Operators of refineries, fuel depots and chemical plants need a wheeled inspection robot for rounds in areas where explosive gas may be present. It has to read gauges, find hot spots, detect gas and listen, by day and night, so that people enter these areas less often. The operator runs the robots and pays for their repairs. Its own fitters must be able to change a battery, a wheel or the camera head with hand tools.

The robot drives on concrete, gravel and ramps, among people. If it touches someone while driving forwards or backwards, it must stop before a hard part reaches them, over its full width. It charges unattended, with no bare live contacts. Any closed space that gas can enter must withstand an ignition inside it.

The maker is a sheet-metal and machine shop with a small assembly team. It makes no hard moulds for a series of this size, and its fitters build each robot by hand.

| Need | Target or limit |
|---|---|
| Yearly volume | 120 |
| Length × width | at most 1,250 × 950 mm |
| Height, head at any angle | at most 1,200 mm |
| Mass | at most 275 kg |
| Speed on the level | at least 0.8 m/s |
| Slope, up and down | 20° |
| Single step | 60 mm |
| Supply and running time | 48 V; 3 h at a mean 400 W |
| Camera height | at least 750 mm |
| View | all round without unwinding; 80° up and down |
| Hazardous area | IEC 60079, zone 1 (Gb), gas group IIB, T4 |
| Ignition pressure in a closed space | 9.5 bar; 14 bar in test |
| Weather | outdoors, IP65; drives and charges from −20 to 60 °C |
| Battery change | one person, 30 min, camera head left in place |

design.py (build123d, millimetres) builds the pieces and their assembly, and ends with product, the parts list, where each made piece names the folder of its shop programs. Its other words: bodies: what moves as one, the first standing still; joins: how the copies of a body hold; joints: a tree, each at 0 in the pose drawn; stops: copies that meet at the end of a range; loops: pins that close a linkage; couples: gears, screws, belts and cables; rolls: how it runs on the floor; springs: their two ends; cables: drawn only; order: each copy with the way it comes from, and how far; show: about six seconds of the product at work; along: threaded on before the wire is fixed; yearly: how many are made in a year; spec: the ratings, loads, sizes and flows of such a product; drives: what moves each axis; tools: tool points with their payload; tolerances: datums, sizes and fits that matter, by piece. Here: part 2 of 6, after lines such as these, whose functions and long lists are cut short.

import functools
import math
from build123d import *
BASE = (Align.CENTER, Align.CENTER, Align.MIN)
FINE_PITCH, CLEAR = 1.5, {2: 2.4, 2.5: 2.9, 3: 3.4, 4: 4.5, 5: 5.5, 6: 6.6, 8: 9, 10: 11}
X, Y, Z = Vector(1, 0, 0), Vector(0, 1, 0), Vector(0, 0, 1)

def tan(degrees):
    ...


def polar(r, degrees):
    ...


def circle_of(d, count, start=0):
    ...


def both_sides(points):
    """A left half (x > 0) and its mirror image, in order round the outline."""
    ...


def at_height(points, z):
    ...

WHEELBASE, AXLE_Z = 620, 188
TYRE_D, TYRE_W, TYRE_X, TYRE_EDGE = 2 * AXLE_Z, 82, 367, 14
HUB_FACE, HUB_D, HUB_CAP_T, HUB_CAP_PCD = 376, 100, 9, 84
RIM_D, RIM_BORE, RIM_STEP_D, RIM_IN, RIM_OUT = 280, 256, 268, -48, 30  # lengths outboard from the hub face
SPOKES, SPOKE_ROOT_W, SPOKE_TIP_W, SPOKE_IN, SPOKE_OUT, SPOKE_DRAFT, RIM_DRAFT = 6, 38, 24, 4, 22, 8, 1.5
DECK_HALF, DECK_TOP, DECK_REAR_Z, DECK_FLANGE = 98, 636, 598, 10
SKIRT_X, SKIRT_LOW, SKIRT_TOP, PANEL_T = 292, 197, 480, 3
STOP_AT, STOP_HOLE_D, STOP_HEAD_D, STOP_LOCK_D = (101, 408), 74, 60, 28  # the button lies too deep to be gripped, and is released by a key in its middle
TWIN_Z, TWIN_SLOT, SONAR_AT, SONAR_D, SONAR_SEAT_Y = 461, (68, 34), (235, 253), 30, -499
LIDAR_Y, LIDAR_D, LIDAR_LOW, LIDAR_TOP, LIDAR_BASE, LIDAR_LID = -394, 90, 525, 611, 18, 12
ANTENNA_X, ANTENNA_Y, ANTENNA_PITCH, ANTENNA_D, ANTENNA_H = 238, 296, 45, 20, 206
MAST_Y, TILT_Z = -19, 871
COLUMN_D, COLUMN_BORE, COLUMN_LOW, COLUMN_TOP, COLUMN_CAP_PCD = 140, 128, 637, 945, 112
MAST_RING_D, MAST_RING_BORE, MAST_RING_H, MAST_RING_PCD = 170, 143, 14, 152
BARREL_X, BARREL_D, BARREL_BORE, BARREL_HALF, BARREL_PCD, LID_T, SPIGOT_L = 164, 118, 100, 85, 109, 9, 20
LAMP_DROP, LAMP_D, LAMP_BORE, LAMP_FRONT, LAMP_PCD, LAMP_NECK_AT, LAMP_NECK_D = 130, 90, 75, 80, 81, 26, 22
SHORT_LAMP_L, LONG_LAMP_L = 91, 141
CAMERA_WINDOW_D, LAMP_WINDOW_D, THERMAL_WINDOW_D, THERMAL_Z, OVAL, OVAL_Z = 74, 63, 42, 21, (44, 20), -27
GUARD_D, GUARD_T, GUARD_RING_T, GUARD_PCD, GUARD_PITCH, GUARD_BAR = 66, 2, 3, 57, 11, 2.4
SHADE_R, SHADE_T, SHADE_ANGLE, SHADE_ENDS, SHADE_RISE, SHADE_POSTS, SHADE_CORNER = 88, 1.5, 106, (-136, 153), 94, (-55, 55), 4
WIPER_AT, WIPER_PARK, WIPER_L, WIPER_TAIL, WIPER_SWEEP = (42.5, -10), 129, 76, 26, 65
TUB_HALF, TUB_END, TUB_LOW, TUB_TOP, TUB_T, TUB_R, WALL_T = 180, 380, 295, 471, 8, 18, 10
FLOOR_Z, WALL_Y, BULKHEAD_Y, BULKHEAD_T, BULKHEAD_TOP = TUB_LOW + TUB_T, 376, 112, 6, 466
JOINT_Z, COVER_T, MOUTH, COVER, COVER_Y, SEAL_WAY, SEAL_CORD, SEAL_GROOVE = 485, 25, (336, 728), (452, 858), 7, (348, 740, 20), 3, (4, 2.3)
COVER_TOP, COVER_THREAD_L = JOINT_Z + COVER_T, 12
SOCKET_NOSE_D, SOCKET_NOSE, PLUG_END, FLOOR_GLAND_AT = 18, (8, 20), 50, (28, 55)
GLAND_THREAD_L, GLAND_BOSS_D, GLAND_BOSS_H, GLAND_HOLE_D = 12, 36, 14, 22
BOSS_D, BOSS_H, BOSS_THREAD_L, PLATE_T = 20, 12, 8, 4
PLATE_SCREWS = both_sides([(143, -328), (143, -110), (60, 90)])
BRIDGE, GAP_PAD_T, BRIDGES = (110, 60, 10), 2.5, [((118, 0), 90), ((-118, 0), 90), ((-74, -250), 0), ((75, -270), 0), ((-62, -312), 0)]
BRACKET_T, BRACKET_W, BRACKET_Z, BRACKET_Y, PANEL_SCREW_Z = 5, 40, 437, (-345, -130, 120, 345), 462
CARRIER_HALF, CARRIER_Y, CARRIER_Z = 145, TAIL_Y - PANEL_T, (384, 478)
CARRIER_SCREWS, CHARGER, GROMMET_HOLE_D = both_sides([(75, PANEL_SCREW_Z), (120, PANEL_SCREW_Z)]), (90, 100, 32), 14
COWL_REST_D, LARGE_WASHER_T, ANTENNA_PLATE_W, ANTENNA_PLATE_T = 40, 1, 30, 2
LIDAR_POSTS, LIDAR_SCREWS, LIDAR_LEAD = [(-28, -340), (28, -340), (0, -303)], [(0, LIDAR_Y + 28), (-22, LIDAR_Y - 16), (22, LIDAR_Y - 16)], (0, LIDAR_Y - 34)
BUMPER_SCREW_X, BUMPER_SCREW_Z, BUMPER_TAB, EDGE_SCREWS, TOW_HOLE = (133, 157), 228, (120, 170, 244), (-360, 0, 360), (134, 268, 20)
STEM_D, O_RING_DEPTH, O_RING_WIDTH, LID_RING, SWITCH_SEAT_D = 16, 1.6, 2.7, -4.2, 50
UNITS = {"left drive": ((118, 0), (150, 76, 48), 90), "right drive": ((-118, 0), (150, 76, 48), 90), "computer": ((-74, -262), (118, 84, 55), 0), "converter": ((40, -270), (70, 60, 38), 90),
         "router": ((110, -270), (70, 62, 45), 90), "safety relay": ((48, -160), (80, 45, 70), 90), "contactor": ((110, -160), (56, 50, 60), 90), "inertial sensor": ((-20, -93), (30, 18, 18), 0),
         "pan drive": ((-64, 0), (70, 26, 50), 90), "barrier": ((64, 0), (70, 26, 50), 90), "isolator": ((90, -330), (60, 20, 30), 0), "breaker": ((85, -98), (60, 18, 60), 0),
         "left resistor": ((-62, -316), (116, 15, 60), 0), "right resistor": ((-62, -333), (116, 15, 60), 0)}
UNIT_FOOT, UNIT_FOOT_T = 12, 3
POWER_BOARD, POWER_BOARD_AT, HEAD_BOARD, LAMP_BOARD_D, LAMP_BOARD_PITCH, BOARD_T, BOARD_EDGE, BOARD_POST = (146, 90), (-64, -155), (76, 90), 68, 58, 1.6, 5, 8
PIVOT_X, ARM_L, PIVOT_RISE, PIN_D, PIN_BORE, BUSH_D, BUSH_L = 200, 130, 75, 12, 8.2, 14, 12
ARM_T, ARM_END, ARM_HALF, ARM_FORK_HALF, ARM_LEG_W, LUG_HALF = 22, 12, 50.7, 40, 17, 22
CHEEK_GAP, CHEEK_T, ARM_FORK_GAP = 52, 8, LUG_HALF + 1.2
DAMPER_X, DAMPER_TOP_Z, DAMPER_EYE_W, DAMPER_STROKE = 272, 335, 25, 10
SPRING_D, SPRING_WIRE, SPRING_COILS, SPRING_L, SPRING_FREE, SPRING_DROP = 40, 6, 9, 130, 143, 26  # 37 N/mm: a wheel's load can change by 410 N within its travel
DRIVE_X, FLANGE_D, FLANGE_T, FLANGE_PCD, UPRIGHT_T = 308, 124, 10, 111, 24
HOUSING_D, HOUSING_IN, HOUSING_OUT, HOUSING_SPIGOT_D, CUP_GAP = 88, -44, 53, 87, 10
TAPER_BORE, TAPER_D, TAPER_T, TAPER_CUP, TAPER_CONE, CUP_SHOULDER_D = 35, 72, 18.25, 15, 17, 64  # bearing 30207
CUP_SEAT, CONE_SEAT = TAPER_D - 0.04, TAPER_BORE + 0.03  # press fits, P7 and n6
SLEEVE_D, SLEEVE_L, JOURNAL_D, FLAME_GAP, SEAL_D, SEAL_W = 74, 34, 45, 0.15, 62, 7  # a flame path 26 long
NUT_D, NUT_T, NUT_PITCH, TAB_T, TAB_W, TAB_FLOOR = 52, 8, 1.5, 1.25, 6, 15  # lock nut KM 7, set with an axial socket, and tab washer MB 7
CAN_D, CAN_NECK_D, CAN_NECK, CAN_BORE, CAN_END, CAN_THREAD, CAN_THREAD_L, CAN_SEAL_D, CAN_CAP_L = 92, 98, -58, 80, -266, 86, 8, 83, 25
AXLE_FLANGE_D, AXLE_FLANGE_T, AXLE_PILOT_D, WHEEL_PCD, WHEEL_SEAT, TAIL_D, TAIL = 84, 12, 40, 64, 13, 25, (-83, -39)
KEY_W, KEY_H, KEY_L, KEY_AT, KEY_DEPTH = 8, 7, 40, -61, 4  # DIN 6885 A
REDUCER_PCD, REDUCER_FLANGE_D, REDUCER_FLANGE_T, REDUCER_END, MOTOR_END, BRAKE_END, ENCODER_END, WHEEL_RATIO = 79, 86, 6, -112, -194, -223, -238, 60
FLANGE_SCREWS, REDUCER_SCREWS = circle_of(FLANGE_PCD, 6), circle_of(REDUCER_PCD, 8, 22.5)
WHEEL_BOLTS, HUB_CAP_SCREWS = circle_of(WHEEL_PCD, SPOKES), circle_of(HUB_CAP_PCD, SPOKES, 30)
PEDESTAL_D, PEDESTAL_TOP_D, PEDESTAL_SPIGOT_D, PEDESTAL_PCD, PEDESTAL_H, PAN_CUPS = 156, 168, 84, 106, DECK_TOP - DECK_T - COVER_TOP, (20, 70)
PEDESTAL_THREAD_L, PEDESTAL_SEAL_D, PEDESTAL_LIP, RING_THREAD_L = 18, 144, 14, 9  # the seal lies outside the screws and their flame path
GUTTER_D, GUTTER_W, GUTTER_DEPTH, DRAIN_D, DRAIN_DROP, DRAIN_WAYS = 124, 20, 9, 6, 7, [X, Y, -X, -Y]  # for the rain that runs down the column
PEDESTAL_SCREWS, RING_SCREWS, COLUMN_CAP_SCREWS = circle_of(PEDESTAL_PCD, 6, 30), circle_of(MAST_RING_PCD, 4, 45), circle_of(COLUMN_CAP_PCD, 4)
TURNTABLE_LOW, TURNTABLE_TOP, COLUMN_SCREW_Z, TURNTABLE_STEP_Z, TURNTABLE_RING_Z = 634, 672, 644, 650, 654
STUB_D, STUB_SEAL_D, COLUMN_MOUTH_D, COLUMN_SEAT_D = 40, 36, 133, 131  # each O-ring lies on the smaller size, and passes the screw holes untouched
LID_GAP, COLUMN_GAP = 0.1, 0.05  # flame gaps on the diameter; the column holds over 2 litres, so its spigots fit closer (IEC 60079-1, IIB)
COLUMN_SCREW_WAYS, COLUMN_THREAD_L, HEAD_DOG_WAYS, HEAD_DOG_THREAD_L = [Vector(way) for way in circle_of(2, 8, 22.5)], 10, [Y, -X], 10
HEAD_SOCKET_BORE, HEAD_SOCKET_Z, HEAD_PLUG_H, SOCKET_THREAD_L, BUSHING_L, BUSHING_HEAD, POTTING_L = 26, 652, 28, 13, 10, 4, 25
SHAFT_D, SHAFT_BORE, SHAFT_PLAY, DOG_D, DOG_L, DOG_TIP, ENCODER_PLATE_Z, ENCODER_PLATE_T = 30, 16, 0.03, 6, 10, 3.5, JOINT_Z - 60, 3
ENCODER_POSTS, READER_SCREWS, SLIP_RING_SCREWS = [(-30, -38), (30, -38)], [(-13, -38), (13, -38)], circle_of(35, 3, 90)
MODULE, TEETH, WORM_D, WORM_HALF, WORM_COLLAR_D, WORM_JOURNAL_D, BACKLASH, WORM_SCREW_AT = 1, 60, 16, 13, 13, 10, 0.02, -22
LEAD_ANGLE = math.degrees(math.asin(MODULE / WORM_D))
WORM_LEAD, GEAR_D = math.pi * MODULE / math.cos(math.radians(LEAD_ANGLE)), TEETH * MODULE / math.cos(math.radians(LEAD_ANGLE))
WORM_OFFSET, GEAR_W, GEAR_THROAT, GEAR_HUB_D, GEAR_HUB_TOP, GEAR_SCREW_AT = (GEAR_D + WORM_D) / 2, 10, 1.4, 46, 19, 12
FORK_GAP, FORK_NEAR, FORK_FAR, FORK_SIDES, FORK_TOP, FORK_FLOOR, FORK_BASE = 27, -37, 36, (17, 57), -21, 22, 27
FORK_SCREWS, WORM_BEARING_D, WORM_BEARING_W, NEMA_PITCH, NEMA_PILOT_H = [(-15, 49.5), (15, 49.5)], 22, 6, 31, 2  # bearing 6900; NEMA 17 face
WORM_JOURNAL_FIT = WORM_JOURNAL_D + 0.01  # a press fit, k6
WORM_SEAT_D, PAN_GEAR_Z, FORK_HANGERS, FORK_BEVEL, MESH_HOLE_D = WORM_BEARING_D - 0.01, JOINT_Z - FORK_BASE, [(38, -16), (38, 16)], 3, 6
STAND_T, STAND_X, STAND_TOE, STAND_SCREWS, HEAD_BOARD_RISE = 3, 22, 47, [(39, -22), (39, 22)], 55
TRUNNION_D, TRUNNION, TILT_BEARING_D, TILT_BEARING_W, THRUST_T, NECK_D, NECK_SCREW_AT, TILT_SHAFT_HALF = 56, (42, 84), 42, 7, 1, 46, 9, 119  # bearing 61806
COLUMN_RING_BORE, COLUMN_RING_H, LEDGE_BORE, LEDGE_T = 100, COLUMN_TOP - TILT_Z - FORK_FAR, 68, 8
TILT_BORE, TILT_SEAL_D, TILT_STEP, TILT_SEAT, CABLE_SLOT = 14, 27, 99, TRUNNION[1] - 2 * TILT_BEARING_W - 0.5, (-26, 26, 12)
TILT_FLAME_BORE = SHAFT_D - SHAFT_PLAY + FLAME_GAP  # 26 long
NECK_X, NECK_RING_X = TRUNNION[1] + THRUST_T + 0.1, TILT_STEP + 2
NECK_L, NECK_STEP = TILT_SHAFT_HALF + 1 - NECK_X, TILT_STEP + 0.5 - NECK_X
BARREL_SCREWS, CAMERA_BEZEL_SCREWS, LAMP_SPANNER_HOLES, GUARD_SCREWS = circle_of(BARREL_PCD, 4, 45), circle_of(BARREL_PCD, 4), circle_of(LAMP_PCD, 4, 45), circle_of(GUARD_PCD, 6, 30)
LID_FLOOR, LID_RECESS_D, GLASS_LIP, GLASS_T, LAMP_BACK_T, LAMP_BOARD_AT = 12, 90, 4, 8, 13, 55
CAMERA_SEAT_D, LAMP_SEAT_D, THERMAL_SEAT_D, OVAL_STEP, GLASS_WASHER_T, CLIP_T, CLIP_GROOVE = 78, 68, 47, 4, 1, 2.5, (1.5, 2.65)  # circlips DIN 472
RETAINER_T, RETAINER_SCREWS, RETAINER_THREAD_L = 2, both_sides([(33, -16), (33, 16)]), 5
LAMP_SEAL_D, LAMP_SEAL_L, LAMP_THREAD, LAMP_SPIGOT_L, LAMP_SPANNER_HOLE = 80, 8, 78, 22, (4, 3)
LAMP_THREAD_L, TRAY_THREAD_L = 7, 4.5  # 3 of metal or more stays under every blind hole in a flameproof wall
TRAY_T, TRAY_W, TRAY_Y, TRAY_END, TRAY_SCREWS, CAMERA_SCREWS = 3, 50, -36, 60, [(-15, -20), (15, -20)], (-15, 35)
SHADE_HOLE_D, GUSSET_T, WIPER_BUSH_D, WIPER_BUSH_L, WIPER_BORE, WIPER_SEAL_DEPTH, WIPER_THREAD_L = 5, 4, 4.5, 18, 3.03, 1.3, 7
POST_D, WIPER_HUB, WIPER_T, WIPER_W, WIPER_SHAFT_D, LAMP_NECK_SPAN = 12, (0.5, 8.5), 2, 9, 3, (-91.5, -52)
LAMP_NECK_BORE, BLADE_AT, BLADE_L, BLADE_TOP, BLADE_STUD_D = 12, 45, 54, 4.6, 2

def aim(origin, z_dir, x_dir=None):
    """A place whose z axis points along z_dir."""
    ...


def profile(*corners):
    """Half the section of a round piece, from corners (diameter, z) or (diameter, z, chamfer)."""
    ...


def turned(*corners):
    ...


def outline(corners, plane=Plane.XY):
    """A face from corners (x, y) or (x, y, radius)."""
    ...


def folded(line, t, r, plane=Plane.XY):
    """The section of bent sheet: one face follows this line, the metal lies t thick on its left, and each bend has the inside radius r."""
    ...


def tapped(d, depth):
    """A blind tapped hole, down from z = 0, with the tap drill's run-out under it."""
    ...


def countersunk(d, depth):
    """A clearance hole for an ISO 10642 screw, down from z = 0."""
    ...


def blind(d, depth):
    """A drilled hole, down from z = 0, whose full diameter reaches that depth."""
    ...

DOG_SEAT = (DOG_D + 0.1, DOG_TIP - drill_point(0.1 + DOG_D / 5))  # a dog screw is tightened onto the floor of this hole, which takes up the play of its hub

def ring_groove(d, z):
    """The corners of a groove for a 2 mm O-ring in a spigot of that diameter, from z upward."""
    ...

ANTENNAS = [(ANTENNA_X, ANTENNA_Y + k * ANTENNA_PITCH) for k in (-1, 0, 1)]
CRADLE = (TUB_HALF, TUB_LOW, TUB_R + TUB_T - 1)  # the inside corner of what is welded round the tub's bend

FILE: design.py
def make_cheek():
    """Two of them carry the wishbones and dampers of one wheel. It lies flat: x across the robot, y up."""
    low, edge, ear = AXLE_Z - PIVOT_RISE - 14, PIVOT_X + 14, DAMPER_X + 14
    with BuildPart() as cheek:
        extrude(outline([(112, TUB_LOW), (112, 196, 20), (PIVOT_X - 13, low, 12), (edge, low, 13), (edge, DAMPER_TOP_Z - 14, 14), (ear, DAMPER_TOP_Z - 14, 12), (ear, DAMPER_TOP_Z + 14, 12),
                         (TUB_HALF, DAMPER_TOP_Z + 50), CRADLE]), CHEEK_T)
        for spots, d in (([(PIVOT_X, AXLE_Z + way * PIVOT_RISE) for way in (1, -1)], PIN_BORE), ([(DAMPER_X, DAMPER_TOP_Z)], 10), ([(x, BUMPER_SCREW_Z) for x in BUMPER_SCREW_X], 8)):
            with Locations(*spots):
                Hole(d / 2)
        with Locations(TOW_HOLE[:2]):
            Hole(TOW_HOLE[2] / 2)  # for a shackle, to tow or lash the robot; it is lifted by slings through its wheels
    return cheek.part


BRACKET_LINE = [(TUB_HALF, BRACKET_Z), (SKIRT_X - PANEL_T, BRACKET_Z), (SKIRT_X - PANEL_T, SKIRT_TOP - 4)]  # x, z
CARRIER_LINE = [(CARRIER_HALF, WALL_Y), (CARRIER_HALF, CARRIER_Y), (-CARRIER_HALF, CARRIER_Y), (-CARRIER_HALF, WALL_Y)]
CHARGER_SCREWS = both_sides([((CHARGER[0] + UNIT_FOOT) / 2, STOP_AT[1])])


def make_shell_bracket():
    with BuildPart() as bracket:
        extrude(folded(BRACKET_LINE, BRACKET_T, BRACKET_T, Plane.XZ), BRACKET_W / 2, both=True)
        with Locations(aim((SKIRT_X - PANEL_T, 0, PANEL_SCREW_Z), X)):
            Hole(5 / 2, BRACKET_T)
    return bracket.part


def make_panel_stay():
    """It backs the lower end of a side panel. It lies flat: x across the robot, y up."""
    with BuildPart() as stay:
        extrude(outline([(TUB_HALF, 325), (SKIRT_X - PANEL_T, 232, 3), (SKIRT_X - PANEL_T, 255, 3), (TUB_HALF, 360)]), BRACKET_T)
    return stay.part


def make_end_carrier():
    """It holds nose, stop button and charger; its y points forward."""
    with BuildPart() as carrier:
        extrude(folded(CARRIER_LINE, BRACKET_T, BRACKET_T, Plane.XY.offset(CARRIER_Z[0])), CARRIER_Z[1] - CARRIER_Z[0])
        with Locations((0, WALL_Y, TUB_TOP - 6)):
            Box(2 * TUB_HALF, COVER[1] - 2 * (COVER_Y + WALL_Y) + 12, 20, align=BASE, mode=Mode.SUBTRACT)  # its legs pass under the hull's flange
        for spots, d in ((CARRIER_SCREWS, 5), (CHARGER_SCREWS, 4), ([(-STOP_AT[0], STOP_AT[1])], 22.4), ([(0, TWIN_Z), (0, STOP_AT[1])], GROMMET_HOLE_D)):
            with Locations(*[aim((x, CARRIER_Y, z), Y) for x, z in spots]):
                Hole(d / 2, BRACKET_T)
    return carrier.part


def board_holes(size, at=(0, 0)):
    return [(at[0] + i * (size[0] / 2 - BOARD_EDGE), at[1] + j * (size[1] / 2 - BOARD_EDGE)) for i in (-1, 1) for j in (-1, 1)]


UNIT_SCREWS = [(x + dx, y + dy) for (x, y), size, turn in UNITS.values() for dx, dy in circle_of(size[0] + UNIT_FOOT, 2, turn)]


def make_equipment_plate():
    with BuildPart() as plate:
        with BuildSketch():
            with Locations((0, -120)):
                RectangleRounded(326, 444, 8)
            RectangleRounded(2 * FLOOR_GLAND_AT[0] + 40, 2 * FLOOR_GLAND_AT[1] + 40, 12, mode=Mode.SUBTRACT)
        extrude(amount=PLATE_T)
        for spots, d in ((PLATE_SCREWS, 8), (UNIT_SCREWS, 4), (board_holes(POWER_BOARD, POWER_BOARD_AT), 3)):
            with Locations(*spots):
                Hole(d / 2)
    return plate.part


def make_heat_bridge():  # bonded under the equipment plate with a conductive adhesive
    with BuildPart() as block:
        with BuildSketch():
            RectangleRounded(*BRIDGE[:2], 5)
        extrude(amount=BRIDGE[2])
    return block.part


def make_lidar_plate():
    with BuildPart() as plate:
        extrude(outline(both_sides([(40, LIDAR_Y - 46, 10), (40, LIDAR_POSTS[0][1] + 12, 10), (12, LIDAR_POSTS[2][1] + 12, 8)])), PLATE_T)
        for spots, d in ((LIDAR_POSTS + LIDAR_SCREWS, CLEAR[5]), ([LIDAR_LEAD], 12)):
            with Locations(*spots):
                Hole(d / 2)
    return plate.part


def make_antenna_plate():  # backs the cowl under the antennas
    with BuildPart() as plate:
        with BuildSketch():
            with Locations((ANTENNA_X, ANTENNA_Y)):
                SlotOverall(2 * ANTENNA_PITCH + ANTENNA_PLATE_W, ANTENNA_PLATE_W, rotation=90)
        extrude(amount=ANTENNA_PLATE_T)
        with Locations(*ANTENNAS):
            Hole(STEM_D / 2 + 0.5)
    return plate.part


def board(size):
    with BuildPart() as laminate:
        with BuildSketch():
            RectangleRounded(*size, 3)
        extrude(amount=BOARD_T)
        with Locations(*board_holes(size)):
            Hole(1.6)
    return laminate.part


def make_distribution_board():
    return board(POWER_BOARD)


def make_head_board():
    return board(HEAD_BOARD)


def make_lamp_board():
    with BuildPart() as laminate:
        Cylinder(LAMP_BOARD_D / 2, BOARD_T, align=BASE)
        with Locations(*circle_of(LAMP_BOARD_PITCH, 2)):
            Hole(1.6)
    return laminate.part


# ================================================================ suspension
def wishbone_plan(with_bosses):
    """x runs outboard from the inner pivot. The legs pass beside the drive's can, and the fork takes the upright's lug."""
    leg, fork, seat, boss, end = ARM_HALF - ARM_LEG_W, ARM_FORK_GAP, DAMPER_X - PIVOT_X, CHEEK_GAP + CHEEK_T, ARM_L + ARM_END
    flank = [(seat - 12, ARM_HALF, 7), (seat - 12, boss), (seat + 12, boss), (seat + 12, 48, 7)] if with_bosses else [(seat - 20, ARM_HALF, 20)]
    half = [(38, leg, 12), (-ARM_END, leg), (-ARM_END, ARM_HALF), *flank, (ARM_L - 20, ARM_FORK_HALF, 20), (end, ARM_FORK_HALF), (end, fork), (seat + 14, fork, 10)]
    return outline([*half, *[(p[0], -p[1], *p[2:]) for p in half[::-1]]], Plane.XY.offset(-ARM_T / 2))


def wishbone(with_bosses):
    with BuildPart() as arm:
        extrude(wishbone_plan(with_bosses), ARM_T)
        for x, d in ((0, BUSH_D), (ARM_L, PIN_BORE)):
            with Locations(aim((x, 0, 0), Y)):
                Hole(d / 2)
        if with_bosses:
            with Locations(*[aim((DAMPER_X - PIVOT_X, way * (CHEEK_GAP + CHEEK_T), 0), Y * way) for way in (1, -1)]):
                add(tapped(10, 20), mode=Mode.SUBTRACT)
    return arm.part


def make_upper_wishbone():
    return wishbone(False)


def make_lower_wishbone():
    return wishbone(True)


def make_upright():
    """It clamps to the drive's flange; x points up, z outboard."""
    with BuildPart() as upright:
        with BuildSketch() as plan:
            Circle(FLANGE_D / 2)
            Rectangle(2 * (PIVOT_RISE + 13), 2 * LUG_HALF)
            fillet(plan.vertices().filter_by(lambda v: abs(abs(v.Y) - LUG_HALF) < 0.01 and abs(v.X) < PIVOT_RISE), 6.5)
            Circle(HOUSING_D / 2, mode=Mode.SUBTRACT)
        extrude(amount=UPRIGHT_T)
        with Locations(*FLANGE_SCREWS):
            Hole(6 / 2)
        with Locations(*[aim((way * PIVOT_RISE, 0, UPRIGHT_T / 2), Y) for way in (1, -1)]):
            Hole(BUSH_D / 2)
    return upright.part


def pivot_sleeve(long):
    """The bushes turn on it. Its screw draws both cheeks, or both prongs of a fork, onto its ends, and so its length sets their gap."""
    with BuildPart() as sleeve:
        revolve(profile((PIN_BORE, -long), (PIN_D - SHAFT_PLAY, -long, 0.3), (PIN_D - SHAFT_PLAY, 0, 0.3), (PIN_BORE, 0)), Axis.Z)
    return sleeve.part


def make_inner_pivot_sleeve():
    return pivot_sleeve(2 * CHEEK_GAP)


def make_outer_pivot_sleeve():
    return pivot_sleeve(2 * ARM_FORK_GAP)


def make_coil_spring():
    with BuildPart() as spring:
        Cylinder(SPRING_D / 2, SPRING_L, align=BASE)
        Hole(SPRING_D / 2 - SPRING_WIRE)
    return spring.part


# ================================================================ wheel drive: z points outboard, x up
SLEEVE_SEAT = HOUSING_OUT - SLEEVE_L
INNER_CONE = -CUP_GAP - TAPER_T
HUB_Z = HUB_FACE - DRIVE_X
SPIGOT_RING = -8


def make_bearing_housing():
    spigot, body = HOUSING_SPIGOT_D - 0.08, HOUSING_D - 0.05
    with BuildPart() as housing:
        revolve(profile((CUP_SEAT, HOUSING_IN, 0.5), (spigot, HOUSING_IN, 0.7), *ring_groove(spigot, SPIGOT_RING), (spigot, 0), (FLANGE_D, 0, 0.5), (FLANGE_D, FLANGE_T, 0.5), (body, FLANGE_T), (body, HOUSING_OUT, 1),
                        (SLEEVE_D, HOUSING_OUT, 0.7), (SLEEVE_D, SLEEVE_SEAT), (CUP_SEAT, SLEEVE_SEAT, 0.4), (CUP_SEAT, 0), (CUP_SHOULDER_D, 0), (CUP_SHOULDER_D, -CUP_GAP), (CUP_SEAT, -CUP_GAP)), Axis.Z)
        with Locations(*FLANGE_SCREWS):
            Hole(CLEAR[6] / 2)
        with Locations(*[aim((*spot, HOUSING_IN), -Z) for spot in REDUCER_SCREWS]):
            add(tapped(4, 12), mode=Mode.SUBTRACT)
    return housing.part


def make_flame_sleeve():
    """Its bore quenches a flame along the shaft; the lip seal lies in its mouth."""
    bore, press = JOURNAL_D + FLAME_GAP, SLEEVE_D + 0.06
    with BuildPart() as sleeve:
        revolve(profile((bore, 0, 0.5), (press, 0, 0.7), (press, SLEEVE_L, 0.5), (SEAL_D, SLEEVE_L, 0.5), (SEAL_D, SLEEVE_L - SEAL_W), (bore, SLEEVE_L - SEAL_W, 0.4)), Axis.Z)
    return sleeve.part


def tab_slot(start, cone):
    """The floor of the slot for a tab washer's tongue, from the start of a thread to under its cone."""
    with BuildSketch(Plane.YZ.offset(TAB_FLOOR)) as floor:
        with Locations((0, (start + cone) / 2)):
            SlotOverall(cone - start + 2 * TAB_W, TAB_W, rotation=90)
    return floor.sketch


def make_axle():
    back = HUB_Z - AXLE_FLANGE_T
    with BuildPart() as axle:
        revolve(profile((0, TAIL[0]), (TAIL_D - 0.02, TAIL[0], 1), (TAIL_D - 0.02, TAIL[1]), (CONE_SEAT, TAIL[1], 1), (CONE_SEAT, TAPER_T), (JOURNAL_D, TAPER_T, 1), (JOURNAL_D, back, 1.5),
                        (AXLE_FLANGE_D, back, 1), (AXLE_FLANGE_D, HUB_Z, 1), (AXLE_PILOT_D - 0.06, HUB_Z), (AXLE_PILOT_D - 0.06, HUB_Z + 6, 1), (0, HUB_Z + 6)), Axis.Z)
        with Locations(*at_height(WHEEL_BOLTS, HUB_Z)):
            Hole(8 / 2, AXLE_FLANGE_T)
        with BuildSketch(Plane.YZ.offset(TAIL_D / 2)):
            with Locations((0, KEY_AT)):
                SlotOverall(KEY_L, KEY_W, rotation=90)
        extrude(amount=-KEY_DEPTH, mode=Mode.SUBTRACT)
        extrude(tab_slot(TAIL[1], INNER_CONE), TAB_W, mode=Mode.SUBTRACT)
    return axle.part


CAP_BACK = CAN_END + CAN_THREAD_L  # the ring's thread, its relief, and then a plain bore for the cap
CAN_MOUTH, CAP_RING, CAN_STOP, CAN_SEAT = CAP_BACK + 4, CAP_BACK + 6, CAP_BACK + CAN_CAP_L, HOUSING_IN - REDUCER_FLANGE_T - 6
CAP_BOSS_D, CAP_HOLLOW_D, CAP_RING_BORE, SPANNER_HOLES, SPANNER_HOLE = 40, 73, 60, circle_of(73, 4, 45), (5, 4)


def make_drive_can():
    with BuildPart() as can:
        revolve(profile((CAN_THREAD, CAN_END), (CAN_D, CAN_END, 0.5), (CAN_D, CAN_NECK - 3), (CAN_NECK_D, CAN_NECK), (CAN_NECK_D, -FLANGE_T), (FLANGE_D, -FLANGE_T, 0.5), (FLANGE_D, 0, 0.5),
                        (HOUSING_SPIGOT_D, 0, 1), (HOUSING_SPIGOT_D, CAN_SEAT), (CAN_BORE, CAN_SEAT), (CAN_BORE, CAN_STOP), (CAN_SEAL_D, CAN_STOP), (CAN_SEAL_D, CAN_MOUTH, 0.7), (CAN_THREAD, CAN_MOUTH)), Axis.Z)
        with Locations(*FLANGE_SCREWS):
            Hole(CLEAR[6] / 2)
    return can.part


def make_drive_cap():
    """The cable's sheath ends in the gland, and its cores lie in a loop under the cap, 16 deep. The cap is pushed in without turning, once they are plugged to the motor."""
    spigot, floor = CAN_SEAL_D - 0.1, CAN_END + GLAND_THREAD_L
    with BuildPart() as cap:
        revolve(profile((20, CAN_END), (CAP_BOSS_D, CAN_END, 1), (CAP_BOSS_D, CAP_BACK), (spigot, CAP_BACK, 0.5), *ring_groove(spigot, CAP_RING), (spigot, CAN_STOP, 0.5), (CAP_HOLLOW_D, CAN_STOP),
                        (CAP_HOLLOW_D, floor), (20, floor)), Axis.Z)
    return cap.part


def make_drive_cap_ring():
    """It clamps the cap on the can's shoulder."""
    with BuildPart() as ring:
        revolve(profile((CAP_RING_BORE, CAN_END), (CAN_THREAD, CAN_END, 0.5), (CAN_THREAD, CAP_BACK, 1), (CAP_RING_BORE, CAP_BACK)), Axis.Z)
        with Locations(*[aim((*spot, CAN_END), -Z) for spot in SPANNER_HOLES]):
            add(blind(*SPANNER_HOLE), mode=Mode.SUBTRACT)  # for a pin spanner
    return ring.part


# ================================================================ wheel: z points outboard from the hub face
def wheel_window(z):
    """The opening between two spokes at that height; its walls lean by the draft."""
    grow = (z - SPOKE_IN) * tan(SPOKE_DRAFT)
    with BuildSketch(Plane.XY.offset(z)) as window:
        Circle(RIM_BORE / 2 + grow)
        Circle(HUB_D / 2 + 2 - grow, mode=Mode.SUBTRACT)
        for turn in (0, 360 / SPOKES):
            with Locations(Rot(0, 0, turn)):
                Polygon((0, grow - SPOKE_ROOT_W / 2), (RIM_D / 2, grow - SPOKE_TIP_W / 2), (RIM_D / 2, SPOKE_TIP_W / 2 - grow), (0, SPOKE_ROOT_W / 2 - grow), align=None, mode=Mode.SUBTRACT)
        Polygon((0, 0), (RIM_D, 0), polar(RIM_D, 360 / SPOKES), align=None, mode=Mode.INTERSECT)
        fillet(window.vertices(), 4 + grow)
    return window.sketch


def wheel_windows(top):
    with BuildPart() as window:
        loft([wheel_window(SPOKE_IN), wheel_window(top)], ruled=True)
    return [Rot(0, 0, 360 * k / SPOKES) * window.part for k in range(SPOKES)]


def rim_blank():
    mouth = RIM_BORE + 2 * (SPOKE_IN - RIM_IN) * tan(RIM_DRAFT)
    return turned((AXLE_PILOT_D, 0, 0.7), (HUB_D - 8, 0), (HUB_D - 4, SPOKE_IN), (RIM_BORE - 1, SPOKE_IN), (mouth - 1, RIM_IN), (RIM_D, RIM_IN, 1.5), (RIM_D, RIM_OUT, 1.5), (RIM_STEP_D, RIM_OUT, 1.5),
                  (RIM_STEP_D, SPOKE_OUT), (AXLE_PILOT_D, SPOKE_OUT))


def make_rim():
    with BuildPart() as rim:
        add(rim_blank())
        add(wheel_windows(SPOKE_OUT + 3), mode=Mode.SUBTRACT)
        with Locations(*at_height(WHEEL_BOLTS, SPOKE_OUT)):
            CounterBoreHole(CLEAR[8] / 2, 7.5, SPOKE_OUT - WHEEL_SEAT)  # under the cap
        with Locations(*at_height(HUB_CAP_SCREWS, SPOKE_OUT)):
            add(tapped(3, 9), mode=Mode.SUBTRACT)
    return rim.part


def make_tyre():
    bore, half = RIM_D / 2 + 0.05, TYRE_W / 2
    with BuildPart() as tyre:
        revolve(outline([(bore, 2 - half), (bore + 12, -half, 20), (TYRE_D / 2, -half, TYRE_EDGE), (TYRE_D / 2, half, TYRE_EDGE), (bore + 12, half, 20), (bore, half - 2)], Plane.XZ), Axis.Z)
    return tyre.part


def make_hub_cap():
    with BuildPart() as cap:
        revolve(profile((0, 0), (HUB_D, 0, 0.5), (HUB_D, HUB_CAP_T, 2.5), (0, HUB_CAP_T)), Axis.Z)
        with Locations(*at_height(HUB_CAP_SCREWS, HUB_CAP_T)):
            add(countersunk(3, HUB_CAP_T), mode=Mode.SUBTRACT)
    return cap.part


# ================================================================ pan joint: z = 0 is the top of the hull cover
def make_pedestal():
    spigot, neck, sleeve = PEDESTAL_SPIGOT_D - 0.08, PEDESTAL_H - PEDESTAL_LIP, PEDESTAL_H - SLEEVE_L
    with BuildPart() as pedestal:
        revolve(profile((CUP_SEAT, 0.5 - COVER_T, 0.7), (spigot, 0.5 - COVER_T, 0.7), (spigot, 0), (PEDESTAL_D, 0, 1), (PEDESTAL_D, neck), (PEDESTAL_TOP_D, neck, 0.5),
                        (PEDESTAL_TOP_D, PEDESTAL_H, 0.5), (SLEEVE_D, PEDESTAL_H, 0.7), (SLEEVE_D, sleeve), (CUP_SEAT, sleeve, 0.4), (CUP_SEAT, PAN_CUPS[1]), (CUP_SHOULDER_D, PAN_CUPS[1]), (CUP_SHOULDER_D, PAN_CUPS[0]), (CUP_SEAT, PAN_CUPS[0])), Axis.Z)
        with Locations(*[aim(spot, -Z) for spot in PEDESTAL_SCREWS]):
            add(tapped(6, PEDESTAL_THREAD_L), mode=Mode.SUBTRACT)
        with Locations(*at_height(RING_SCREWS, PEDESTAL_H)):
            add(tapped(3, RING_THREAD_L), mode=Mode.SUBTRACT)
        with BuildSketch(Plane.XY.offset(PEDESTAL_H)):
            Circle((GUTTER_D + GUTTER_W) / 2)
            Circle((GUTTER_D - GUTTER_W) / 2, mode=Mode.SUBTRACT)
        extrude(amount=-GUTTER_DEPTH, mode=Mode.SUBTRACT)
        with Locations(*round_mast(DRAIN_WAYS, PEDESTAL_TOP_D, PEDESTAL_H - DRAIN_DROP)):
            add(blind(DRAIN_D, DRAIN_L), mode=Mode.SUBTRACT)
    return pedestal.part


DRAIN_L, PAN_CONE = (PEDESTAL_TOP_D - GUTTER_D) / 2, PAN_CUPS[0] - TAPER_T
SPINDLE_THREAD = (PAN_CONE - TAB_T - NUT_T - 2, PAN_CONE + 2)


def round_mast(ways, d, z):
    """Places on that diameter which look outward."""
    return [aim(way * (d / 2) + Z * z, way) for way in ways]


def make_pan_spindle():
    low, thread, seat, top = ENCODER_PLATE_Z + 1 - COVER_TOP, SPINDLE_THREAD[0], PAN_CUPS[1] + TAPER_T, TURNTABLE_LOW - COVER_TOP
    step, end, shaft, stub, seal = TURNTABLE_STEP_Z - 0.5 - COVER_TOP, TURNTABLE_TOP - COVER_TOP, SHAFT_D - SHAFT_PLAY, STUB_D - SHAFT_PLAY, STUB_SEAL_D - 2 * SHAFT_PLAY
    floor = HEAD_SOCKET_Z - COVER_TOP
    with BuildPart() as spindle:
        revolve(profile((SHAFT_BORE, low), (shaft, low, 0.7), (shaft, thread), (CONE_SEAT, thread, 1), (CONE_SEAT, seat), (JOURNAL_D, seat, 1), (JOURNAL_D, top), (stub, top), (stub, step, 0.7), (seal, step),
                        *ring_groove(seal, TURNTABLE_RING_Z - COVER_TOP), (seal, end, 1), (HEAD_SOCKET_BORE, end, 0.5), (HEAD_SOCKET_BORE, floor), (SHAFT_BORE, floor)), Axis.Z)
        with Locations((0, 0, floor)):
            add(tapped(20, SOCKET_THREAD_L), mode=Mode.SUBTRACT)  # for the head's socket, which shuts the hull off from the column
        extrude(tab_slot(thread, PAN_CONE), TAB_W, mode=Mode.SUBTRACT)
        with Locations(*round_mast([-Y], SHAFT_D, PAN_GEAR_Z + GEAR_SCREW_AT - COVER_TOP), *round_mast(HEAD_DOG_WAYS, STUB_D, COLUMN_SCREW_Z - COVER_TOP)):
            add(blind(*DOG_SEAT), mode=Mode.SUBTRACT)
    return spindle.part


HEAD_DOG_DEPTH = (COLUMN_MOUTH_D - STUB_D) / 2 - HEAD_DOG_THREAD_L


def make_turntable():
    """The head's floor; z = 0 is its underside. It closes the column from below, and two dog screws hold it on the spindle, so that the head lifts off whole."""
    lip, screws, step, ring, top = (z - TURNTABLE_LOW for z in (COLUMN_LOW, COLUMN_SCREW_Z, TURNTABLE_STEP_Z, TURNTABLE_RING_Z, TURNTABLE_TOP))
    mouth, spigot = COLUMN_MOUTH_D - 0.1, COLUMN_SEAT_D - COLUMN_GAP
    with BuildPart() as table:
        revolve(profile((STUB_D, 0, 0.7), (COLUMN_D, 0, 0.5), (COLUMN_D, lip), (mouth, lip), (mouth, step - 1), (spigot, step), *ring_groove(spigot, ring), (spigot, top, 1), (STUB_SEAL_D, top, 0.5),
                        (STUB_SEAL_D, step + 3), (STUB_D, step)), Axis.Z)
        with Locations(*round_mast(COLUMN_SCREW_WAYS, COLUMN_MOUTH_D, screws)):
            add(tapped(4, COLUMN_THREAD_L), mode=Mode.SUBTRACT)
        with Locations(*at_height(STAND_SCREWS, top)):
            add(tapped(4, COLUMN_THREAD_L), mode=Mode.SUBTRACT)
        with Locations(*round_mast(HEAD_DOG_WAYS, COLUMN_MOUTH_D, screws)):
            add(blind(CLEAR[DOG_D], HEAD_DOG_DEPTH), mode=Mode.SUBTRACT)
            Hole(DOG_D / 2, COLUMN_MOUTH_D / 2 - 10)
    return table.part

def make_mast_ring():
    with BuildPart() as ring:
        revolve(profile((MAST_RING_BORE, 0), (MAST_RING_D, 0, 0.5), (MAST_RING_D, 7, 1.5), (MAST_RING_D - 7, 7), (MAST_RING_D - 7, MAST_RING_H, 1), (MAST_RING_BORE, MAST_RING_H)), Axis.Z)
        with Locations(*at_height(RING_SCREWS, MAST_RING_H)):
            add(countersunk(3, MAST_RING_H), mode=Mode.SUBTRACT)
        with Locations(*round_mast(HEAD_DOG_WAYS, MAST_RING_D, COLUMN_SCREW_Z - DECK_TOP)):
            Hole(CLEAR[DOG_D] / 2, 20)  # for the head's dog screws
    return ring.part


def make_encoder_plate():
    with BuildPart() as plate:
        extrude(outline(both_sides([(39, -50, 6), (39, -26, 6), (20, 26, 10)])), ENCODER_PLATE_T)
        for spots, d in ((ENCODER_POSTS, CLEAR[4] + 0.5), (READER_SCREWS + SLIP_RING_SCREWS, 3), ([(0, 0)], SHAFT_BORE + 4)):
            with Locations(*spots):
                Hole(d / 2)
    return plate.part


# ================================================================ worm drive, the same for pan and tilt: z is the wheel's axis, x the worm's, and the worm lies toward +y
WORM_ENDS = (FORK_NEAR + NEMA_PILOT_H + 0.2, FORK_GAP + WORM_BEARING_W - 0.2)
WORM_SHOULDERS = (FORK_NEAR + NEMA_PILOT_H + WORM_BEARING_W + 0.1, FORK_GAP)
WORM_GROOVE_W = WORM_LEAD / 2 + BACKLASH  # at the pitch line
MOTOR_SCREWS = [(WORM_OFFSET + i * NEMA_PITCH / 2, j * NEMA_PITCH / 2) for i in (-1, 1) for j in (-1, 1)]
FORK_READER_SCREWS = [(x, -y) for x, y in READER_SCREWS]


def worm_blank(journal=WORM_JOURNAL_FIT):
    tip = WORM_D + 2 * MODULE
    return turned((5, WORM_ENDS[0]), (journal, WORM_ENDS[0], 0.4), (journal, WORM_SHOULDERS[0]), (WORM_COLLAR_D, WORM_SHOULDERS[0]), (WORM_COLLAR_D, -WORM_HALF), (tip, 2.5 - WORM_HALF), (tip, WORM_HALF - 2.5),
                  (WORM_COLLAR_D, WORM_HALF), (WORM_COLLAR_D, WORM_SHOULDERS[1]), (journal, WORM_SHOULDERS[1]), (journal, WORM_ENDS[1], 0.4), (0, WORM_ENDS[1]), (0, -9), (5, -10))


def make_worm():
    """Single start, right hand, with hardened flanks that run in a tacky synthetic grease; its own axis is z, and it takes the motor's shaft at -z."""
    tip, root = WORM_D / 2 + MODULE, WORM_D / 2 - 1.25 * MODULE
    half = lambda r: WORM_GROOVE_W / 2 + (r - WORM_D / 2) * tan(20)
    groove = outline([(root, -half(root)), (tip + 0.2, -half(tip + 0.2)), (tip + 0.2, half(tip + 0.2)), (root, half(root))], Plane.XZ).face()
    turn = Solid.sweep(groove, Wire(Edge.make_helix(WORM_LEAD, WORM_LEAD, WORM_D / 2)), is_frenet=True)
    with BuildPart() as worm:
        add(worm_blank())
        for k in range(-5, 5):
            add(Pos(0, 0, k * WORM_LEAD) * turn, mode=Mode.SUBTRACT)
        with Locations(aim((WORM_COLLAR_D / 2, 0, WORM_SCREW_AT), X)):
            Hole(3 / 2, WORM_COLLAR_D / 2)
    return worm.part


def gear_outline(z):
    """Involute teeth of 20 degrees at that height. Toward both faces they stand further out, round the worm, and so bear on it along a line."""
    pitch, shift = GEAR_D / 2, GEAR_THROAT * (2 * z / GEAR_W) ** 2
    base, root, tip = pitch * math.cos(math.radians(20)), pitch - 1.25 * MODULE + shift, pitch + min(MODULE + shift, 1.5 * MODULE)
    involute = lambda r: math.degrees(math.tan(math.acos(base / r)) - math.acos(base / r))
    half = lambda r: math.degrees((WORM_LEAD / 2 - BACKLASH + 2 * shift * tan(20)) / GEAR_D) + involute(pitch) - involute(r)
    edges = []
    for at in [360 * k / TEETH for k in range(TEETH)]:
        rise, fall = ([polar(r, at + way * half(r)) for r in (root, (root + tip) / 2, tip)] for way in (-1, 1))
        edges += [Edge.make_three_point_arc(*rise), Edge.make_line(rise[2], fall[2]), Edge.make_three_point_arc(*fall[::-1]), Edge.make_line(fall[0], polar(root, at + 360 / TEETH - half(root)))]
    return Pos(0, 0, z) * Rot(0, 0, math.degrees(z * tan(LEAD_ANGLE) / pitch)) * Wire(edges)


def make_worm_wheel():
    with BuildPart() as wheel:
        add(Solid.make_loft([gear_outline(way * GEAR_W / 2) for way in (-1, 0, 1)]), clean=False)
        revolve(profile((0, GEAR_W / 2), (GEAR_HUB_D, GEAR_W / 2), (GEAR_HUB_D, GEAR_HUB_TOP, 0.5), (0, GEAR_HUB_TOP)), Axis.Z, clean=False)
        revolve(profile((0, -GEAR_W / 2), (SHAFT_D + 1, -GEAR_W / 2), (SHAFT_D, 0.5 - GEAR_W / 2), (SHAFT_D, GEAR_HUB_TOP - 0.5), (SHAFT_D + 1, GEAR_HUB_TOP), (0, GEAR_HUB_TOP)), Axis.Z, clean=False, mode=Mode.SUBTRACT)
        with Locations(aim((0, -GEAR_HUB_D / 2, GEAR_SCREW_AT), -Y)):
            Hole(DOG_D / 2, GEAR_HUB_D / 2)
    return wheel.part


def make_worm_bracket():
    middle, wide = sum(FORK_SIDES) / 2, FORK_SIDES[1] - FORK_SIDES[0]
    with BuildPart() as bracket:
        with Locations((FORK_NEAR, middle, FORK_TOP)):
            Box(FORK_FAR - FORK_NEAR, wide, FORK_BASE - FORK_TOP, align=(Align.MIN, Align.CENTER, Align.MIN))
        chamfer(bracket.edges().filter_by(Axis.X).sort_by(lambda edge: edge.center().Y + edge.center().Z)[-1], FORK_BEVEL)  # toward the column's wall
        with Locations((0, middle, FORK_TOP)):
            Box(2 * FORK_GAP, wide, FORK_FLOOR - FORK_TOP, align=BASE, mode=Mode.SUBTRACT)
        with Locations(aim((FORK_NEAR, WORM_OFFSET, 0), -X)):
            CounterBoreHole(17 / 2, WORM_SEAT_D / 2, FORK_GAP + WORM_BEARING_W - FORK_NEAR, FORK_FAR - FORK_NEAR)
        with Locations(*[aim((FORK_NEAR, y, z), -X) for y, z in MOTOR_SCREWS]):
            Hole(CLEAR[3] / 2, -FORK_GAP - FORK_NEAR)
        with Locations(*[aim((FORK_FAR, y, z), X) for y, z in MOTOR_SCREWS]):
            Hole(4 / 2, FORK_FAR - FORK_GAP)  # lets a straight driver through
        with Locations(*at_height(FORK_SCREWS, FORK_BASE)):
            Hole(MESH_HOLE_D / 2, FORK_BASE - FORK_FLOOR)  # with play, to set the pan's mesh
        with Locations(*[aim((FORK_FAR, y, z), X) for y, z in FORK_HANGERS]):
            Hole(5 / 2, FORK_FAR - FORK_GAP)  # in the column it hangs by this end
        with Locations(*at_height(FORK_READER_SCREWS, FORK_BASE)):
            Hole(3 / 2, FORK_BASE - FORK_FLOOR)  # and carries the encoder's reader
    return bracket.part


# ================================================================ column: z = 0 is the tilt axis
STAND_LINE = [(STAND_X, HEAD_BOARD_RISE + HEAD_BOARD[1] / 2), (STAND_X, 0), (STAND_TOE, 0)]  # x, z from the turntable's top
HEAD_BOARD_HOLES, LEDGE_HOLES = [(STAND_X, y, z) for y, z in board_holes(HEAD_BOARD, (0, HEAD_BOARD_RISE))], [(z, -y) for y, z in FORK_HANGERS]


def make_board_stand():
    with BuildPart() as stand:
        extrude(folded(STAND_LINE, STAND_T, STAND_T, Plane.XZ), HEAD_BOARD[0] / 2, both=True)
        with Locations(*at_height(STAND_SCREWS, STAND_T)):
            Hole(CLEAR[4] / 2, STAND_T)
        with Locations(*[aim(spot, -X) for spot in HEAD_BOARD_HOLES]):
            Hole(3 / 2, STAND_T)
    return stand.part


def make_column():
    low, step, socket, top = (z - TILT_Z for z in (COLUMN_LOW, TURNTABLE_STEP_Z, TURNTABLE_TOP + 1, COLUMN_TOP))
    with BuildPart() as column:
        revolve(profile((COLUMN_MOUTH_D, low, 0.5), (COLUMN_D, low), (COLUMN_D, top, 0.5), (COLUMN_SEAT_D, top), (COLUMN_SEAT_D, top - COLUMN_RING_H), (COLUMN_BORE, top - COLUMN_RING_H), (COLUMN_BORE, socket),
                        (COLUMN_SEAT_D, socket), (COLUMN_SEAT_D, step + 2.5), (COLUMN_MOUTH_D, step)), Axis.Z)
        with Locations(aim((0, 0, 0), X)):
            Hole(TRUNNION_D / 2)
        with Locations(*round_mast(COLUMN_SCREW_WAYS, COLUMN_D, COLUMN_SCREW_Z - TILT_Z)):
            add(countersunk(4, 8), mode=Mode.SUBTRACT)  # inside the mast ring
        with Locations(*round_mast(HEAD_DOG_WAYS, COLUMN_D, COLUMN_SCREW_Z - TILT_Z)):
            Hole(CLEAR[DOG_D] / 2, 8)
    return column.part


def make_column_ring():  # welded into the column's top; the tilt worm hangs from its ledge
    ledge = LEDGE_T - COLUMN_RING_H
    with BuildPart() as ring:
        revolve(profile((LEDGE_BORE, -COLUMN_RING_H), (COLUMN_SEAT_D - 0.2, -COLUMN_RING_H, 1), (COLUMN_SEAT_D - 0.2, 0, 1), (COLUMN_RING_BORE, 0, 0.7), (COLUMN_RING_BORE, ledge), (LEDGE_BORE, ledge)), Axis.Z)
        with Locations(*COLUMN_CAP_SCREWS):
            add(tapped(3, 8), mode=Mode.SUBTRACT)
        with Locations(*LEDGE_HOLES):
            Hole(MESH_HOLE_D / 2)  # with play: the mesh is set from above, with the wheel in place
    return ring.part


def lid_profile(d, bore, inner, gap):
    """A lid with its spigot below z = 0, a flame path of 15 inside the O-ring; inner: the corners of its hollow, from the face down."""
    spigot = bore - gap
    return profile((spigot, -SPIGOT_L, 0.7), *ring_groove(spigot, LID_RING), (spigot, 0), (d, 0), (d, LID_T, 0.7), *inner)


def hollow(d):
    return [(0, LID_T), (0, LID_T - LID_FLOOR), (d, LID_T - LID_FLOOR), (d, -SPIGOT_L)]


GLASS_BACK = LID_T - GLASS_LIP - GLASS_T
CLIP_FACE = GLASS_BACK - GLASS_WASHER_T


def window_seat(d, seat, long):
    """A lip for the pane's step, and behind the pane a groove for its circlip."""
    groove, back = seat + 2 * CLIP_GROOVE[0], CLIP_FACE - CLIP_GROOVE[1]
    return [(d, LID_T), (d, LID_T - GLASS_LIP), (seat, LID_T - GLASS_LIP), (seat, CLIP_FACE), (groove, CLIP_FACE), (groove, back), (seat, back), (seat, -long)]


def lid(d, bore, inner, screws, gap=LID_GAP):
    with BuildPart() as part:
        revolve(lid_profile(d, bore, inner, gap), Axis.Z)
        with Locations(*at_height(screws, LID_T)):
            add(countersunk(3, LID_T), mode=Mode.SUBTRACT)
    return part.part


def make_column_cap():
    return lid(COLUMN_D, COLUMN_RING_BORE, hollow(COLUMN_RING_BORE - 10), COLUMN_CAP_SCREWS, COLUMN_GAP)


def make_trunnion():
    """A flame path, then bearing and lip seal in one bore; z runs outward along the tilt axis."""
    (a, b), gap, seat, relief = TRUNNION, TILT_FLAME_BORE, TILT_BEARING_D - 0.01, TILT_BEARING_D - 4
    with BuildPart() as boss:
        revolve(profile((gap, a), (TRUNNION_D - 0.2, a, 0.7), (TRUNNION_D - 0.2, b, 1.5), (seat, b, 0.5), (seat, TILT_SEAT), (relief, TILT_SEAT), (relief, TILT_SEAT - 1), (gap, TILT_SEAT - 1)), Axis.Z)
    return boss.part


TILT_DOGS = (-NECK_X - NECK_SCREW_AT, NECK_X + NECK_SCREW_AT)


def make_tilt_shaft():  # x points up
    d, seal = SHAFT_D - SHAFT_PLAY, TILT_SEAL_D - 2 * SHAFT_PLAY  # its ends are thinner, so that their O-rings pass under the dog screws' holes untouched
    half = [(d, TILT_STEP, 0.7), (seal, TILT_STEP), *ring_groove(seal, NECK_RING_X), (seal, TILT_SHAFT_HALF, 1), (TILT_BORE, TILT_SHAFT_HALF)]
    with BuildPart() as shaft:
        revolve(profile(*half, *[(corner[0], -corner[1], *corner[2:]) for corner in half[::-1]]), Axis.Z)
        with Locations(*[aim((SHAFT_D / 2, 0, z), X) for z in (*TILT_DOGS, GEAR_SCREW_AT)]):
            add(blind(*DOG_SEAT), mode=Mode.SUBTRACT)
        with BuildSketch(Plane.YZ):
            with Locations((0, CABLE_SLOT[0])):
                SlotOverall(*CABLE_SLOT[1:], rotation=90)
        extrude(amount=-SHAFT_D, mode=Mode.SUBTRACT)
        with Locations(*[aim(Z * way * TILT_SHAFT_HALF, Z * way) for way in (1, -1)]):
            add(tapped(16, BUSHING_L + 1), mode=Mode.SUBTRACT)  # for the line bushings, which shut the barrels off from the column
    return shaft.part


# ================================================================ barrels and lamps: z points forward, y up, x to the robot's left
def barrel(side, front_screws):
    with BuildPart() as tube:
        revolve(profile((BARREL_BORE, -BARREL_HALF, 0.7), (BARREL_D, -BARREL_HALF), (BARREL_D, BARREL_HALF), (BARREL_BORE, BARREL_HALF, 0.7)), Axis.Z)
        with Locations(aim((-side * BARREL_D / 2, 0, 0), X * -side)):
            Hole(NECK_D / 2, BARREL_D / 2)
        with Locations(aim((0, -BARREL_D / 2, LAMP_NECK_AT), -Y)):
            Hole(LAMP_NECK_D / 2, BARREL_D / 2)
        with Locations(*at_height(front_screws, BARREL_HALF), *[aim((*spot, -BARREL_HALF), -Z) for spot in BARREL_SCREWS]):
            add(tapped(3, 8), mode=Mode.SUBTRACT)
    return tube.part


def make_camera_barrel():
    return barrel(1, CAMERA_BEZEL_SCREWS)


def make_thermal_barrel():
    return barrel(-1, BARREL_SCREWS)


def make_barrel_neck():
    with BuildPart() as neck:
        revolve(profile((SHAFT_D, 0, 0.7), (NECK_D - 0.2, 0, 0.5), (NECK_D - 0.2, NECK_L, 0.5), (TILT_SEAL_D, NECK_L), (TILT_SEAL_D, NECK_STEP + 1), (SHAFT_D - 1, NECK_STEP), (SHAFT_D, NECK_STEP)), Axis.Z)
        with Locations(aim((NECK_D / 2, 0, NECK_SCREW_AT), X)):
            Hole(DOG_D / 2, NECK_D / 2)
    return neck.part


def make_camera_bezel():
    with BuildPart() as bezel:
        add(lid(BARREL_D, BARREL_BORE, window_seat(CAMERA_WINDOW_D, CAMERA_SEAT_D, SPIGOT_L), CAMERA_BEZEL_SCREWS))
        with Locations(aim((*WIPER_AT, -SPIGOT_L), -Z)):
            add(tapped(6, WIPER_THREAD_L), mode=Mode.SUBTRACT)  # for the wiper motor's nose
            Hole(WIPER_BUSH_D / 2, SPIGOT_L + LID_T)  # for the wiper's bush and, in its mouth, the shaft's O-ring
    return bezel.part


def make_wiper_bush():  # the shaft's bearing and its flame path
    with BuildPart() as bush:
        revolve(profile((WIPER_BORE, -WIPER_BUSH_L), (WIPER_BUSH_D + 0.03, -WIPER_BUSH_L, 0.3), (WIPER_BUSH_D + 0.03, 0), (WIPER_BORE, 0)), Axis.Z)
    return bush.part


def thermal_windows(round_d, oval_more, z=0):
    with BuildSketch(Plane.XY.offset(z)) as windows:
        with Locations((0, THERMAL_Z)):
            Circle(round_d / 2)
        with Locations((0, OVAL_Z)):
            SlotOverall(OVAL[0] + oval_more, OVAL[1] + oval_more)
    return windows.sketch


def make_thermal_bezel():
    """Both panes go in from behind, so that pressure inside pushes them onto their lips."""
    with BuildPart() as bezel:
        add(lid(BARREL_D, BARREL_BORE, hollow(LID_RECESS_D), BARREL_SCREWS))
        extrude(thermal_windows(THERMAL_WINDOW_D, 0, LID_T), -LID_FLOOR, mode=Mode.SUBTRACT)
        extrude(thermal_windows(THERMAL_SEAT_D, OVAL_STEP, GLASS_BACK), GLASS_T, mode=Mode.SUBTRACT)
        with Locations(*[(x, y + THERMAL_Z, LID_T) for x, y in GUARD_SCREWS]):
            add(tapped(2.5, 4), mode=Mode.SUBTRACT)
        with Locations(*[aim((*spot, GLASS_BACK), -Z) for spot in RETAINER_SCREWS]):
            add(tapped(3, RETAINER_THREAD_L), mode=Mode.SUBTRACT)
    return bezel.part


def make_window_retainer():  # backs both panes of the thermal bezel
    with BuildPart() as retainer:
        Cylinder(LID_RECESS_D / 2 - 0.5, RETAINER_T, align=BASE)
        extrude(thermal_windows(THERMAL_WINDOW_D - 1, -1), RETAINER_T, mode=Mode.SUBTRACT)
        with Locations(*RETAINER_SCREWS):
            Hole(CLEAR[3] / 2)
    return retainer.part


def make_guard_ring():
    with BuildPart() as ring:
        Cylinder(GUARD_D / 2, GUARD_RING_T, align=BASE)
        Hole(THERMAL_WINDOW_D / 2 + 2)
        with Locations(*GUARD_SCREWS):
            Hole(CLEAR[3] / 2)
    return ring.part


def make_window_guard():
    with BuildPart() as guard:
        with BuildSketch():
            Circle(GUARD_D / 2)
            with Locations(*[(i * GUARD_PITCH / 2, j * GUARD_PITCH / 2) for i in (-3, -1, 1, 3) for j in (-3, -1, 1, 3) if abs(i * j) < 9]):
                RectangleRounded(GUARD_PITCH - GUARD_BAR, GUARD_PITCH - GUARD_BAR, 1.5, mode=Mode.SUBTRACT)
        extrude(amount=GUARD_T)
        with Locations(*GUARD_SCREWS):
            Hole(CLEAR[2.5] / 2)
    return guard.part


def make_barrel_back():
    with BuildPart() as back:
        add(lid(BARREL_D, BARREL_BORE, hollow(LID_RECESS_D), BARREL_SCREWS))
        with Locations(*[aim((*spot, LID_T - LID_FLOOR), -Z) for spot in TRAY_SCREWS]):
            add(tapped(3, TRAY_THREAD_L), mode=Mode.SUBTRACT)
    return back.part


TRAY_BACK = -BARREL_HALF - LID_T + LID_FLOOR
TRAY_LINE = [(TRAY_Y - TRAY_T, TRAY_END), (TRAY_Y - TRAY_T, TRAY_BACK), (0, TRAY_BACK)]  # y, z


def make_camera_tray():
    with BuildPart() as tray:
        extrude(folded(TRAY_LINE, TRAY_T, TRAY_T, Plane.YZ), TRAY_W / 2 - 5, both=True)
        with Locations(*at_height(TRAY_SCREWS, TRAY_BACK + TRAY_T), *[aim((0, TRAY_Y, z), Y) for z in CAMERA_SCREWS]):
            Hole(CLEAR[3] / 2 + 0.1, TRAY_T)
    return tray.part


def make_shade_post():
    high = SHADE_RISE - BARREL_D / 2 - 0.2
    with BuildPart() as post:
        revolve(profile((0, 0), (POST_D, 0), (POST_D, high, 0.5), (0, high)), Axis.Z)
        with Locations((0, 0, high)):
            add(tapped(4, 9), mode=Mode.SUBTRACT)
    return post.part


def make_sunshade():
    """z = 0 is the tilt axis, and the underside of its crown lies on y = 0."""
    with BuildPart() as shade:
        with BuildSketch(Plane.XY.offset(SHADE_ENDS[0])):
            with Locations((0, -SHADE_R)):
                Circle(SHADE_R + SHADE_T)
                Circle(SHADE_R, mode=Mode.SUBTRACT)
                Polygon((0, 0), polar(2 * SHADE_R, 90 - SHADE_ANGLE / 2), polar(2 * SHADE_R, 90 + SHADE_ANGLE / 2), align=None, mode=Mode.INTERSECT)
        extrude(amount=SHADE_ENDS[1] - SHADE_ENDS[0])
        fillet(shade.edges().group_by(SortBy.LENGTH)[0], SHADE_CORNER)
        with Locations(*[aim((0, 0, z), Y) for z in SHADE_POSTS]):
            Hole(SHADE_HOLE_D / 2)
    return shade.part


def make_lamp_neck():
    long = LAMP_NECK_SPAN[1] - LAMP_NECK_SPAN[0]
    with BuildPart() as neck:
        revolve(profile((LAMP_NECK_BORE, 0), (LAMP_NECK_D - 0.2, 0, 0.5), (LAMP_NECK_D - 0.2, long, 0.5), (LAMP_NECK_BORE, long)), Axis.Z)
    return neck.part


def make_lamp_gusset():
    with BuildPart() as gusset:
        extrude(outline([(0, 0), (34, 0), (34, 4), (5, 19), (0, 19)]), GUSSET_T)
    return gusset.part


LAMP_MOUTH, LAMP_RELIEF = LAMP_FRONT - LAMP_SEAL_L, (LAMP_FRONT - LAMP_SPIGOT_L - 1, LAMP_FRONT - LAMP_SPIGOT_L - 6)
LAMP_BEZEL_THREAD = (-LAMP_SPIGOT_L, -LAMP_SEAL_L - 2.5)


def lamp_body(long):
    with BuildPart() as tube:
        revolve(profile((LAMP_BORE, LAMP_FRONT - long), (LAMP_D, LAMP_FRONT - long, 1), (LAMP_D, LAMP_FRONT), (LAMP_SEAL_D, LAMP_FRONT, 0.7), (LAMP_SEAL_D, LAMP_MOUTH), (LAMP_THREAD, LAMP_MOUTH),
                        (LAMP_THREAD, LAMP_RELIEF[1]), (LAMP_BORE, LAMP_RELIEF[1])), Axis.Z)
        with Locations(aim((0, LAMP_D / 2, LAMP_NECK_AT), Y)):
            Hole(LAMP_NECK_D / 2, LAMP_D / 2)
    return tube.part


def make_short_lamp_body():
    return lamp_body(SHORT_LAMP_L)


def make_long_lamp_body():
    return lamp_body(LONG_LAMP_L)


def make_lamp_back():  # welded into the lamp's body
    with BuildPart() as back:
        revolve(profile((0, 0), (LAMP_BORE - 0.2, 0, 1), (LAMP_BORE - 0.2, LAMP_BACK_T, 0.5), (0, LAMP_BACK_T)), Axis.Z)
        with Locations(*at_height(circle_of(LAMP_BOARD_PITCH, 2), LAMP_BACK_T)):
            add(tapped(3, LAMP_THREAD_L), mode=Mode.SUBTRACT)
    return back.part


def make_lamp_bezel():
    """It is screwed in with a pin spanner; its thread is the flame path."""
    seal, neck, (tip, run_out) = LAMP_SEAL_D - LID_GAP, LAMP_THREAD - 2.4, LAMP_BEZEL_THREAD
    with BuildPart() as bezel:
        revolve(profile((LAMP_THREAD, tip, 1), (LAMP_THREAD, run_out), (neck, run_out), (neck, run_out + 3), (seal, run_out + 3), *ring_groove(seal, LID_RING), (seal, 0), (LAMP_D, 0), (LAMP_D, LID_T, 0.7),
                        *window_seat(LAMP_WINDOW_D, LAMP_SEAT_D, LAMP_SPIGOT_L)), Axis.Z)
        with Locations(*at_height(LAMP_SPANNER_HOLES, LID_T)):
            add(blind(*LAMP_SPANNER_HOLE), mode=Mode.SUBTRACT)
    return bezel.part
